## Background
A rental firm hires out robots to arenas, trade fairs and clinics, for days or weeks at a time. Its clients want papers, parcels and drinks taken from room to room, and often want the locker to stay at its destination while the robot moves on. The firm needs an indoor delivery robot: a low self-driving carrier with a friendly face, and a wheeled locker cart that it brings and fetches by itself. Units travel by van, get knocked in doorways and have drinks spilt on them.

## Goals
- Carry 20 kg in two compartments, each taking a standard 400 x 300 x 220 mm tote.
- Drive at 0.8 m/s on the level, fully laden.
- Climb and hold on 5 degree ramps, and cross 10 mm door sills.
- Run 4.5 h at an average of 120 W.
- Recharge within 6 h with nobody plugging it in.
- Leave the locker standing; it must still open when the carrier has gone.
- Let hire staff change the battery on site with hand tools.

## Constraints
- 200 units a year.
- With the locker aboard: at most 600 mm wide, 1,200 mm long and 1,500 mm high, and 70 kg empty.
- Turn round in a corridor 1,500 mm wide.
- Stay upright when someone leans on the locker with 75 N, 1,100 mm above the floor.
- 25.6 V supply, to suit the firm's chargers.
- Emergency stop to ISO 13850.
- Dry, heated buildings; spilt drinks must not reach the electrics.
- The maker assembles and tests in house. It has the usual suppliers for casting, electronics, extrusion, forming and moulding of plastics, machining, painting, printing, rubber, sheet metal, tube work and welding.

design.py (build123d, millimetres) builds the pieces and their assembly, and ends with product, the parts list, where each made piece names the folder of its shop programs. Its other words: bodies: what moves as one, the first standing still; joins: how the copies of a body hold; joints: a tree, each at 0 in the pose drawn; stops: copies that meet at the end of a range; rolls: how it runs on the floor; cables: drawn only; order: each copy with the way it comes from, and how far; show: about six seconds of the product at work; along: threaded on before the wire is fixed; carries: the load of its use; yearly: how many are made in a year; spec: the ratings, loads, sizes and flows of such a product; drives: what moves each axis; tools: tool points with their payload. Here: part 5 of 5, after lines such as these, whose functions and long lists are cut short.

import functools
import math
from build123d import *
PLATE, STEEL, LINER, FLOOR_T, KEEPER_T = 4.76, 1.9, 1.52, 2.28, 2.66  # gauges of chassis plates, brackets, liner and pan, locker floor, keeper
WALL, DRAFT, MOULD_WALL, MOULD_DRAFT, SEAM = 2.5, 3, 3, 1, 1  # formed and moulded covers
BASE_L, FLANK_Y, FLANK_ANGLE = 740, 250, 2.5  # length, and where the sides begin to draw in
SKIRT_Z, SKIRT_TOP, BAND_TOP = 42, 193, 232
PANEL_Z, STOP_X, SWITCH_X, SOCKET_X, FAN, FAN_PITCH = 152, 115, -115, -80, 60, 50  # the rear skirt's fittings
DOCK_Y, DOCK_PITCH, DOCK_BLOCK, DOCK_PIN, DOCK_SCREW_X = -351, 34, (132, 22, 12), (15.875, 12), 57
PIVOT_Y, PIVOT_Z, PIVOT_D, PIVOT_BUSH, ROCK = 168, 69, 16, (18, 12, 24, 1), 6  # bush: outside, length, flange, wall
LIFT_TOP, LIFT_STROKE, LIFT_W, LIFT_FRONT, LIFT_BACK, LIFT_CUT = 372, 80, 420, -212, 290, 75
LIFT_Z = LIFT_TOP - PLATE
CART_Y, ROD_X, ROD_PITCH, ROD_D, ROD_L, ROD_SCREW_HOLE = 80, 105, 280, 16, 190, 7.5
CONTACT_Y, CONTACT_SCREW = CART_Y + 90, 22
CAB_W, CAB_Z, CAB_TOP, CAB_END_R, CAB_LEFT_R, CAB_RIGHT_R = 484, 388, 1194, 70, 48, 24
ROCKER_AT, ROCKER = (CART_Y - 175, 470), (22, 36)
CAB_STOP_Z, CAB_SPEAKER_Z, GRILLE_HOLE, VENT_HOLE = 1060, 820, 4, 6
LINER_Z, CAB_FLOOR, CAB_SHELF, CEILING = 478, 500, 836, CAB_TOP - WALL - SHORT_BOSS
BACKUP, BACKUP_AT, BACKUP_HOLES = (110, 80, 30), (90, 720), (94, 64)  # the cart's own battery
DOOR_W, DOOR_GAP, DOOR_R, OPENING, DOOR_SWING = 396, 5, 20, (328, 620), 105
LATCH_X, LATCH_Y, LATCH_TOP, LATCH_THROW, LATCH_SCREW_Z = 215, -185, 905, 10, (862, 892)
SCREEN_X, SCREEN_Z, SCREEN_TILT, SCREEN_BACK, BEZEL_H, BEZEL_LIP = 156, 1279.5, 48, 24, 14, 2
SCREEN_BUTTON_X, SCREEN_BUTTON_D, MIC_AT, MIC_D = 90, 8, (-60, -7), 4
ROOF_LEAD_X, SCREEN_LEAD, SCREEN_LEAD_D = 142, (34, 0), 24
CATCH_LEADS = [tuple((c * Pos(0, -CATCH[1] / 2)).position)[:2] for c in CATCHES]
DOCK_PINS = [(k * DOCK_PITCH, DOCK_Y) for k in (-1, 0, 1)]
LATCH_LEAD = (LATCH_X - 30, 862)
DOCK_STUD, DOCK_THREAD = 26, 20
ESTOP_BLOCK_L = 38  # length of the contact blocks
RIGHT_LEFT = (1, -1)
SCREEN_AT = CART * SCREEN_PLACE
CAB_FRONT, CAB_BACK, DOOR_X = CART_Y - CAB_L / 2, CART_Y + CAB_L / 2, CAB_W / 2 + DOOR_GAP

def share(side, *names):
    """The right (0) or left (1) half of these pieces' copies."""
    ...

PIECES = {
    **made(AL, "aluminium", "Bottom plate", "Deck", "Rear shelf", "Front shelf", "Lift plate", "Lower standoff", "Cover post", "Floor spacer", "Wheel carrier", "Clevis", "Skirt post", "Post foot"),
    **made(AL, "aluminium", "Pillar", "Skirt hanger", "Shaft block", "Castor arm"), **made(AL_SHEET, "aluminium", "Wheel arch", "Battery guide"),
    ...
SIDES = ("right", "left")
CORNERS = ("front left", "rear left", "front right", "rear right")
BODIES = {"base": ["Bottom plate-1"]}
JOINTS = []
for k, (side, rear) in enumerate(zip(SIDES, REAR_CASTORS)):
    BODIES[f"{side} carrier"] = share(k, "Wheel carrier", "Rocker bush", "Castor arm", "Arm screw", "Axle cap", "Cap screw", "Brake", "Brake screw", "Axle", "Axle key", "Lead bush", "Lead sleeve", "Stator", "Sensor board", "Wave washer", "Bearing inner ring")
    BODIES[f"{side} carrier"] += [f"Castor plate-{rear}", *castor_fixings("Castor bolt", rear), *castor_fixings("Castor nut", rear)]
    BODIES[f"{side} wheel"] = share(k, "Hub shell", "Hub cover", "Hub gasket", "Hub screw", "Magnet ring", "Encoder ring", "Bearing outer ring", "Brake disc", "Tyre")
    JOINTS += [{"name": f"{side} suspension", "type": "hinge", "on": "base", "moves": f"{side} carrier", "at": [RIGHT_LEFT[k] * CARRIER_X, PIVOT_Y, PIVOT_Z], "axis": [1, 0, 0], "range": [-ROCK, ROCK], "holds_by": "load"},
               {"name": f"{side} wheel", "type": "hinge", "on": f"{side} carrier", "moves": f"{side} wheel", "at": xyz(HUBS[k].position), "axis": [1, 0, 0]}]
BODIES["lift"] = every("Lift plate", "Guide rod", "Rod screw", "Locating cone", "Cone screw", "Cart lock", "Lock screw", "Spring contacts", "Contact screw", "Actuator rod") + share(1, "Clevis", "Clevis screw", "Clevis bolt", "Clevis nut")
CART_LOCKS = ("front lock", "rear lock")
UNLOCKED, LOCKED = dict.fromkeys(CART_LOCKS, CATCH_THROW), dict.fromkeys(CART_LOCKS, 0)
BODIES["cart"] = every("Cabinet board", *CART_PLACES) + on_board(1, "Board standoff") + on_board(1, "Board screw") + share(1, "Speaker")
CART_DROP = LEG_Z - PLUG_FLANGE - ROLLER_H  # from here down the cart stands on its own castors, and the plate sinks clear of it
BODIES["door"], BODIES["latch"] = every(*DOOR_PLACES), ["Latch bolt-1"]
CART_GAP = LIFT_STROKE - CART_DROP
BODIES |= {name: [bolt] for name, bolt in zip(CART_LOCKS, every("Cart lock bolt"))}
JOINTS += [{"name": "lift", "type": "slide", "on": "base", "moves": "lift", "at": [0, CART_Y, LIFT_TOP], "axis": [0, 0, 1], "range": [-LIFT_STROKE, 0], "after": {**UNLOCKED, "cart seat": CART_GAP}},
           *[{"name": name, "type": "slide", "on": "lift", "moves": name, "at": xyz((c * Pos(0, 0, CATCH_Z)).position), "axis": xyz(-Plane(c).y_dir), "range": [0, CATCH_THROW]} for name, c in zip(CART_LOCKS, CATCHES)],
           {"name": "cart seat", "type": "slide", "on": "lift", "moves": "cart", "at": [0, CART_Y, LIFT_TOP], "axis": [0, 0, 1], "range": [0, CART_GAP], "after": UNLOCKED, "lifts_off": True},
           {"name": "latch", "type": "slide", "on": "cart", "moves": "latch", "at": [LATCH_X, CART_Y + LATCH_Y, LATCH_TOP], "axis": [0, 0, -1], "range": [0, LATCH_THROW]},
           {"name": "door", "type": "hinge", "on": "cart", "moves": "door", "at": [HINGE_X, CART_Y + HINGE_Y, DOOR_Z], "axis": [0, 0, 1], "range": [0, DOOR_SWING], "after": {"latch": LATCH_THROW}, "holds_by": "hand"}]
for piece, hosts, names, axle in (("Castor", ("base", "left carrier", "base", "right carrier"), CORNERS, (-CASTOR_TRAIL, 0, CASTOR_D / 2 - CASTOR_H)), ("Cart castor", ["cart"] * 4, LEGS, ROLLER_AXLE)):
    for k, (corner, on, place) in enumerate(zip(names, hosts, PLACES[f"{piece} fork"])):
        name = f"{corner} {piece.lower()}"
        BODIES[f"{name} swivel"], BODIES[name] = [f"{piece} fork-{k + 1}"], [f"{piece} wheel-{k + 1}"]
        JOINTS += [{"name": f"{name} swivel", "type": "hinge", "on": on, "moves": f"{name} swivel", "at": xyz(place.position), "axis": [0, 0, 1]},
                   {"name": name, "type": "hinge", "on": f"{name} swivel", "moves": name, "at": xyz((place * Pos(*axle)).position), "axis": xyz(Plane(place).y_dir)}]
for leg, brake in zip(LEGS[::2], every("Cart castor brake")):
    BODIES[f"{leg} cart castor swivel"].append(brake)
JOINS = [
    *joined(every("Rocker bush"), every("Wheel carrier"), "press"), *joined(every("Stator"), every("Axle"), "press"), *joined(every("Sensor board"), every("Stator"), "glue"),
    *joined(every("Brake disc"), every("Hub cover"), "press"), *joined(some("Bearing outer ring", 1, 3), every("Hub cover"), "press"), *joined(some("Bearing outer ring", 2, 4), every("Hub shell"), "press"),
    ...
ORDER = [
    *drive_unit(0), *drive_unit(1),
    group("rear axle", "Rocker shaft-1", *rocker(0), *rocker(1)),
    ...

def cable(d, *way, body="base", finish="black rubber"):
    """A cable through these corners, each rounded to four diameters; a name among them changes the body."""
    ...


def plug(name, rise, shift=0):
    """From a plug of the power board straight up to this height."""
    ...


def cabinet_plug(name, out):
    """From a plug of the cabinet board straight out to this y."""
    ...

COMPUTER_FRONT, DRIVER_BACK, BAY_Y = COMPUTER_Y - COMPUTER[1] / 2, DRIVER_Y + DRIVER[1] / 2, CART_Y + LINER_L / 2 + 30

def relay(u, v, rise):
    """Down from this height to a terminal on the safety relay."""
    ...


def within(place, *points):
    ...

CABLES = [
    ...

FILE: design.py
    *[cable(3, *plug("charge", 136 + 4 * k, 3 * k - 3), (-88, -349, 136 + 4 * k), (x, -349, 112 + 4 * k), (x, DOCK_Y, SKIRT_Z - DOCK_BLOCK[2] + DOCK_STUD), finish="red rubber") for k, (x, _) in enumerate(DOCK_PINS)],
    cable(4, *plug("charge", 201, 6), (64, -170, 201), (64, 260, 201), (-SOCKET_X + 2, 320, PANEL_Z + 10), (-SOCKET_X, 338, PANEL_Z), (-SOCKET_X, BASE_L / 2 - 16, PANEL_Z), finish="red rubber"),
    # Two cables hang in a loop under the lift plate
    cable(6, *plug("cart", 227), (36, 0, 227), (36, 100, 135), (-6, CONTACT_Y, 135), "lift", (-6, CONTACT_Y, 300), (-6, CONTACT_Y, LIFT_Z - 12)),
    cable(4, *relay(18, 10, 150)[::-1], (110, 10, 150), (52, 105, 150), (8, CONTACT_Y, 150), "lift", (8, CONTACT_Y, 300), (8, CONTACT_Y, LIFT_Z - 12)),
    *[cable(2.5, (x, y, LIFT_TOP), (x, y, LIFT_TOP - 11), (s * 70, CONTACT_Y - 20, LIFT_Z - 2.5), (s * 33, CONTACT_Y - 10, LIFT_Z - 2.5), body="lift") for s, (x, y) in zip(RIGHT_LEFT, CATCH_LEADS)],
    cable(6, (0, CONTACT_Y, LIFT_TOP + LINER + 12), (0, CONTACT_Y, 445), (22, BAY_Y + 13, 445), (-22, BAY_Y + 13, 700), *cabinet_plug("cart", BAY_Y + 13)[::-1], body="cart"),
    cable(4, *cabinet_plug("screen", BAY_Y + 4), (45, BAY_Y, 1010), (45, BAY_Y, CEILING + 9), (ROOF_LEAD_X, CART_Y + 140, CEILING + 9), (ROOF_LEAD_X - 4, CART_Y, CEILING + 6), (ROOF_LEAD_X, CART_Y, 1220), *within(SCREEN_AT, (*SCREEN_LEAD, -30), (*SCREEN_LEAD, -10)), body="cart"),
    *[cable(1.5, *within(SCREEN_AT, (SCREEN_BUTTON_X, y, BEZEL_H - 12), (SCREEN_BUTTON_X - 2, y, -17), (70, y, -17), (70, y, -10)), body="cart") for y in (-1.5, 1.5)],
    cable(3, *cabinet_plug("latch", BAY_Y + 6), (85, BAY_Y - 9, 1010), (85, BAY_Y - 9, CEILING + 14), (90, CART_Y - 230, CEILING + 14), (LATCH_LEAD[0], CART_Y - 230, 1000), (LATCH_LEAD[0], CART_Y - 230, LATCH_LEAD[1]), (LATCH_LEAD[0], CART_Y + LATCH_Y, LATCH_LEAD[1]), (LATCH_X - 15, CART_Y + LATCH_Y, LATCH_LEAD[1]), body="cart"),
    cable(4, *cabinet_plug("stop", BAY_Y + 9), (-45, BAY_Y + 9, 1020), (-45, BAY_Y + 9, CAB_STOP_Z - 5), (-ESTOP_BLOCK_L / 2, BAY_Y + 9, CAB_STOP_Z - 5), body="cart"),
    cable(2.5, *cabinet_plug("speaker", BAY_Y - 4), (22, BAY_Y - 6, 850), (0, BAY_Y + 13, CAB_SPEAKER_Z), (0, CAB_BACK - WALL - 9, CAB_SPEAKER_Z), body="cart"),
    cable(3, *cabinet_plug("switch", BAY_Y + 6), (BACKUP_AT[0], BAY_Y - 15, 820), (BACKUP_AT[0], BAY_Y - 15, BACKUP_AT[1] + BACKUP[1] / 2), body="cart"),
    cable(3, (BACKUP_AT[0] - BACKUP[0] / 2, BAY_Y - 15, BACKUP_AT[1]), (-60, BAY_Y - 15, BACKUP_AT[1]), (-60, BAY_Y - 15, 462), (-60, ROCKER_AT[0], 462), (-190, ROCKER_AT[0], 462), (-205, *ROCKER_AT), (18 - CAB_W / 2, *ROCKER_AT), body="cart"),
]

product = {
    "name": "Indoor delivery robot with lifted locker cart",
    "yearly": 200,
    "pieces": PIECES,
    "bodies": BODIES,
    "joins": JOINS,
    "joints": JOINTS,
    "stops": [*[{"joint": f"{side} suspension", "at": at, "between": [f"Wheel carrier-{k + 1}", f"Stop washer-{2 * k + n}"]} for k, side in enumerate(SIDES) for at, n in ((ROCK, 1), (-ROCK, 2))],
              {"joint": "door", "at": DOOR_SWING, "between": ["Door hinge-1", "Frame hinge-1"]}, {"joint": "door", "at": 0, "between": ["Door hinge-1", "Frame hinge-1"]}],
    "drives": [*[{"joint": f"{side} wheel", "by": [f"Stator-{k + 1}", f"Magnet ring-{k + 1}"], "rated": 5, "peak": 12, "speed": 700, "brake": True} for k, side in enumerate(SIDES)],
               {"joint": "lift", "by": ["Lift actuator-1", "Actuator rod-1"], "rated": 850, "peak": 850, "speed": 6},  # at the bridge's limit of 1 A
               *[{"joint": name, "by": share(k, "Cart lock", "Cart lock bolt"), "rated": 30, "peak": 30, "speed": 25} for k, name in enumerate(CART_LOCKS)],
               {"joint": "latch", "by": ["Latch-1", "Latch bolt-1"], "rated": 30, "peak": 30, "speed": 25}],
    "tools": [{"on": "Floor tray-1", "at": [0, CART_Y, CAB_FLOOR], "payload_kg": 20}],
    "rolls": {"along": [0, -1, 0], "wheels": [[f"{side} wheel", f"Tyre-{k + 1}"] for k, side in enumerate(SIDES)] + [[f"{corner} castor", f"Castor wheel-{k + 1}"] for k, corner in enumerate(CORNERS)]},
    "carries": [{"on": ["Floor tray-1"], "newtons": 100}, {"on": ["Shelf-1"], "newtons": 100}],
    "cables": CABLES,
    "order": ORDER,
    "show": [{"light": True, "seconds": 0.3}, {"move": {"roll": 600}, "seconds": 1.4}, {"move": UNLOCKED, "seconds": 0.3}, {"move": {"lift": -CART_DROP}, "seconds": 0.7}, {"move": {"lift": -LIFT_STROKE, "cart seat": CART_GAP}, "seconds": 0.5},
             {"move": {"latch": LATCH_THROW}, "seconds": 0.3}, {"move": {"door": 100}, "seconds": 0.9}, {"move": {"door": 0}, "seconds": 0.8}, {"move": {"latch": 0}, "seconds": 0.2},
             {"move": {"lift": -CART_DROP, "cart seat": 0}, "seconds": 0.5}, {"move": {"lift": 0}, "seconds": 0.7}, {"move": LOCKED, "seconds": 0.2}, {"move": {"roll": 0}, "seconds": 1.1}],
    "spec": {"grams": 58000, "size": [None, None, None], "volts": 25.6, "watts": 120, "run_hours": 4.5},
}
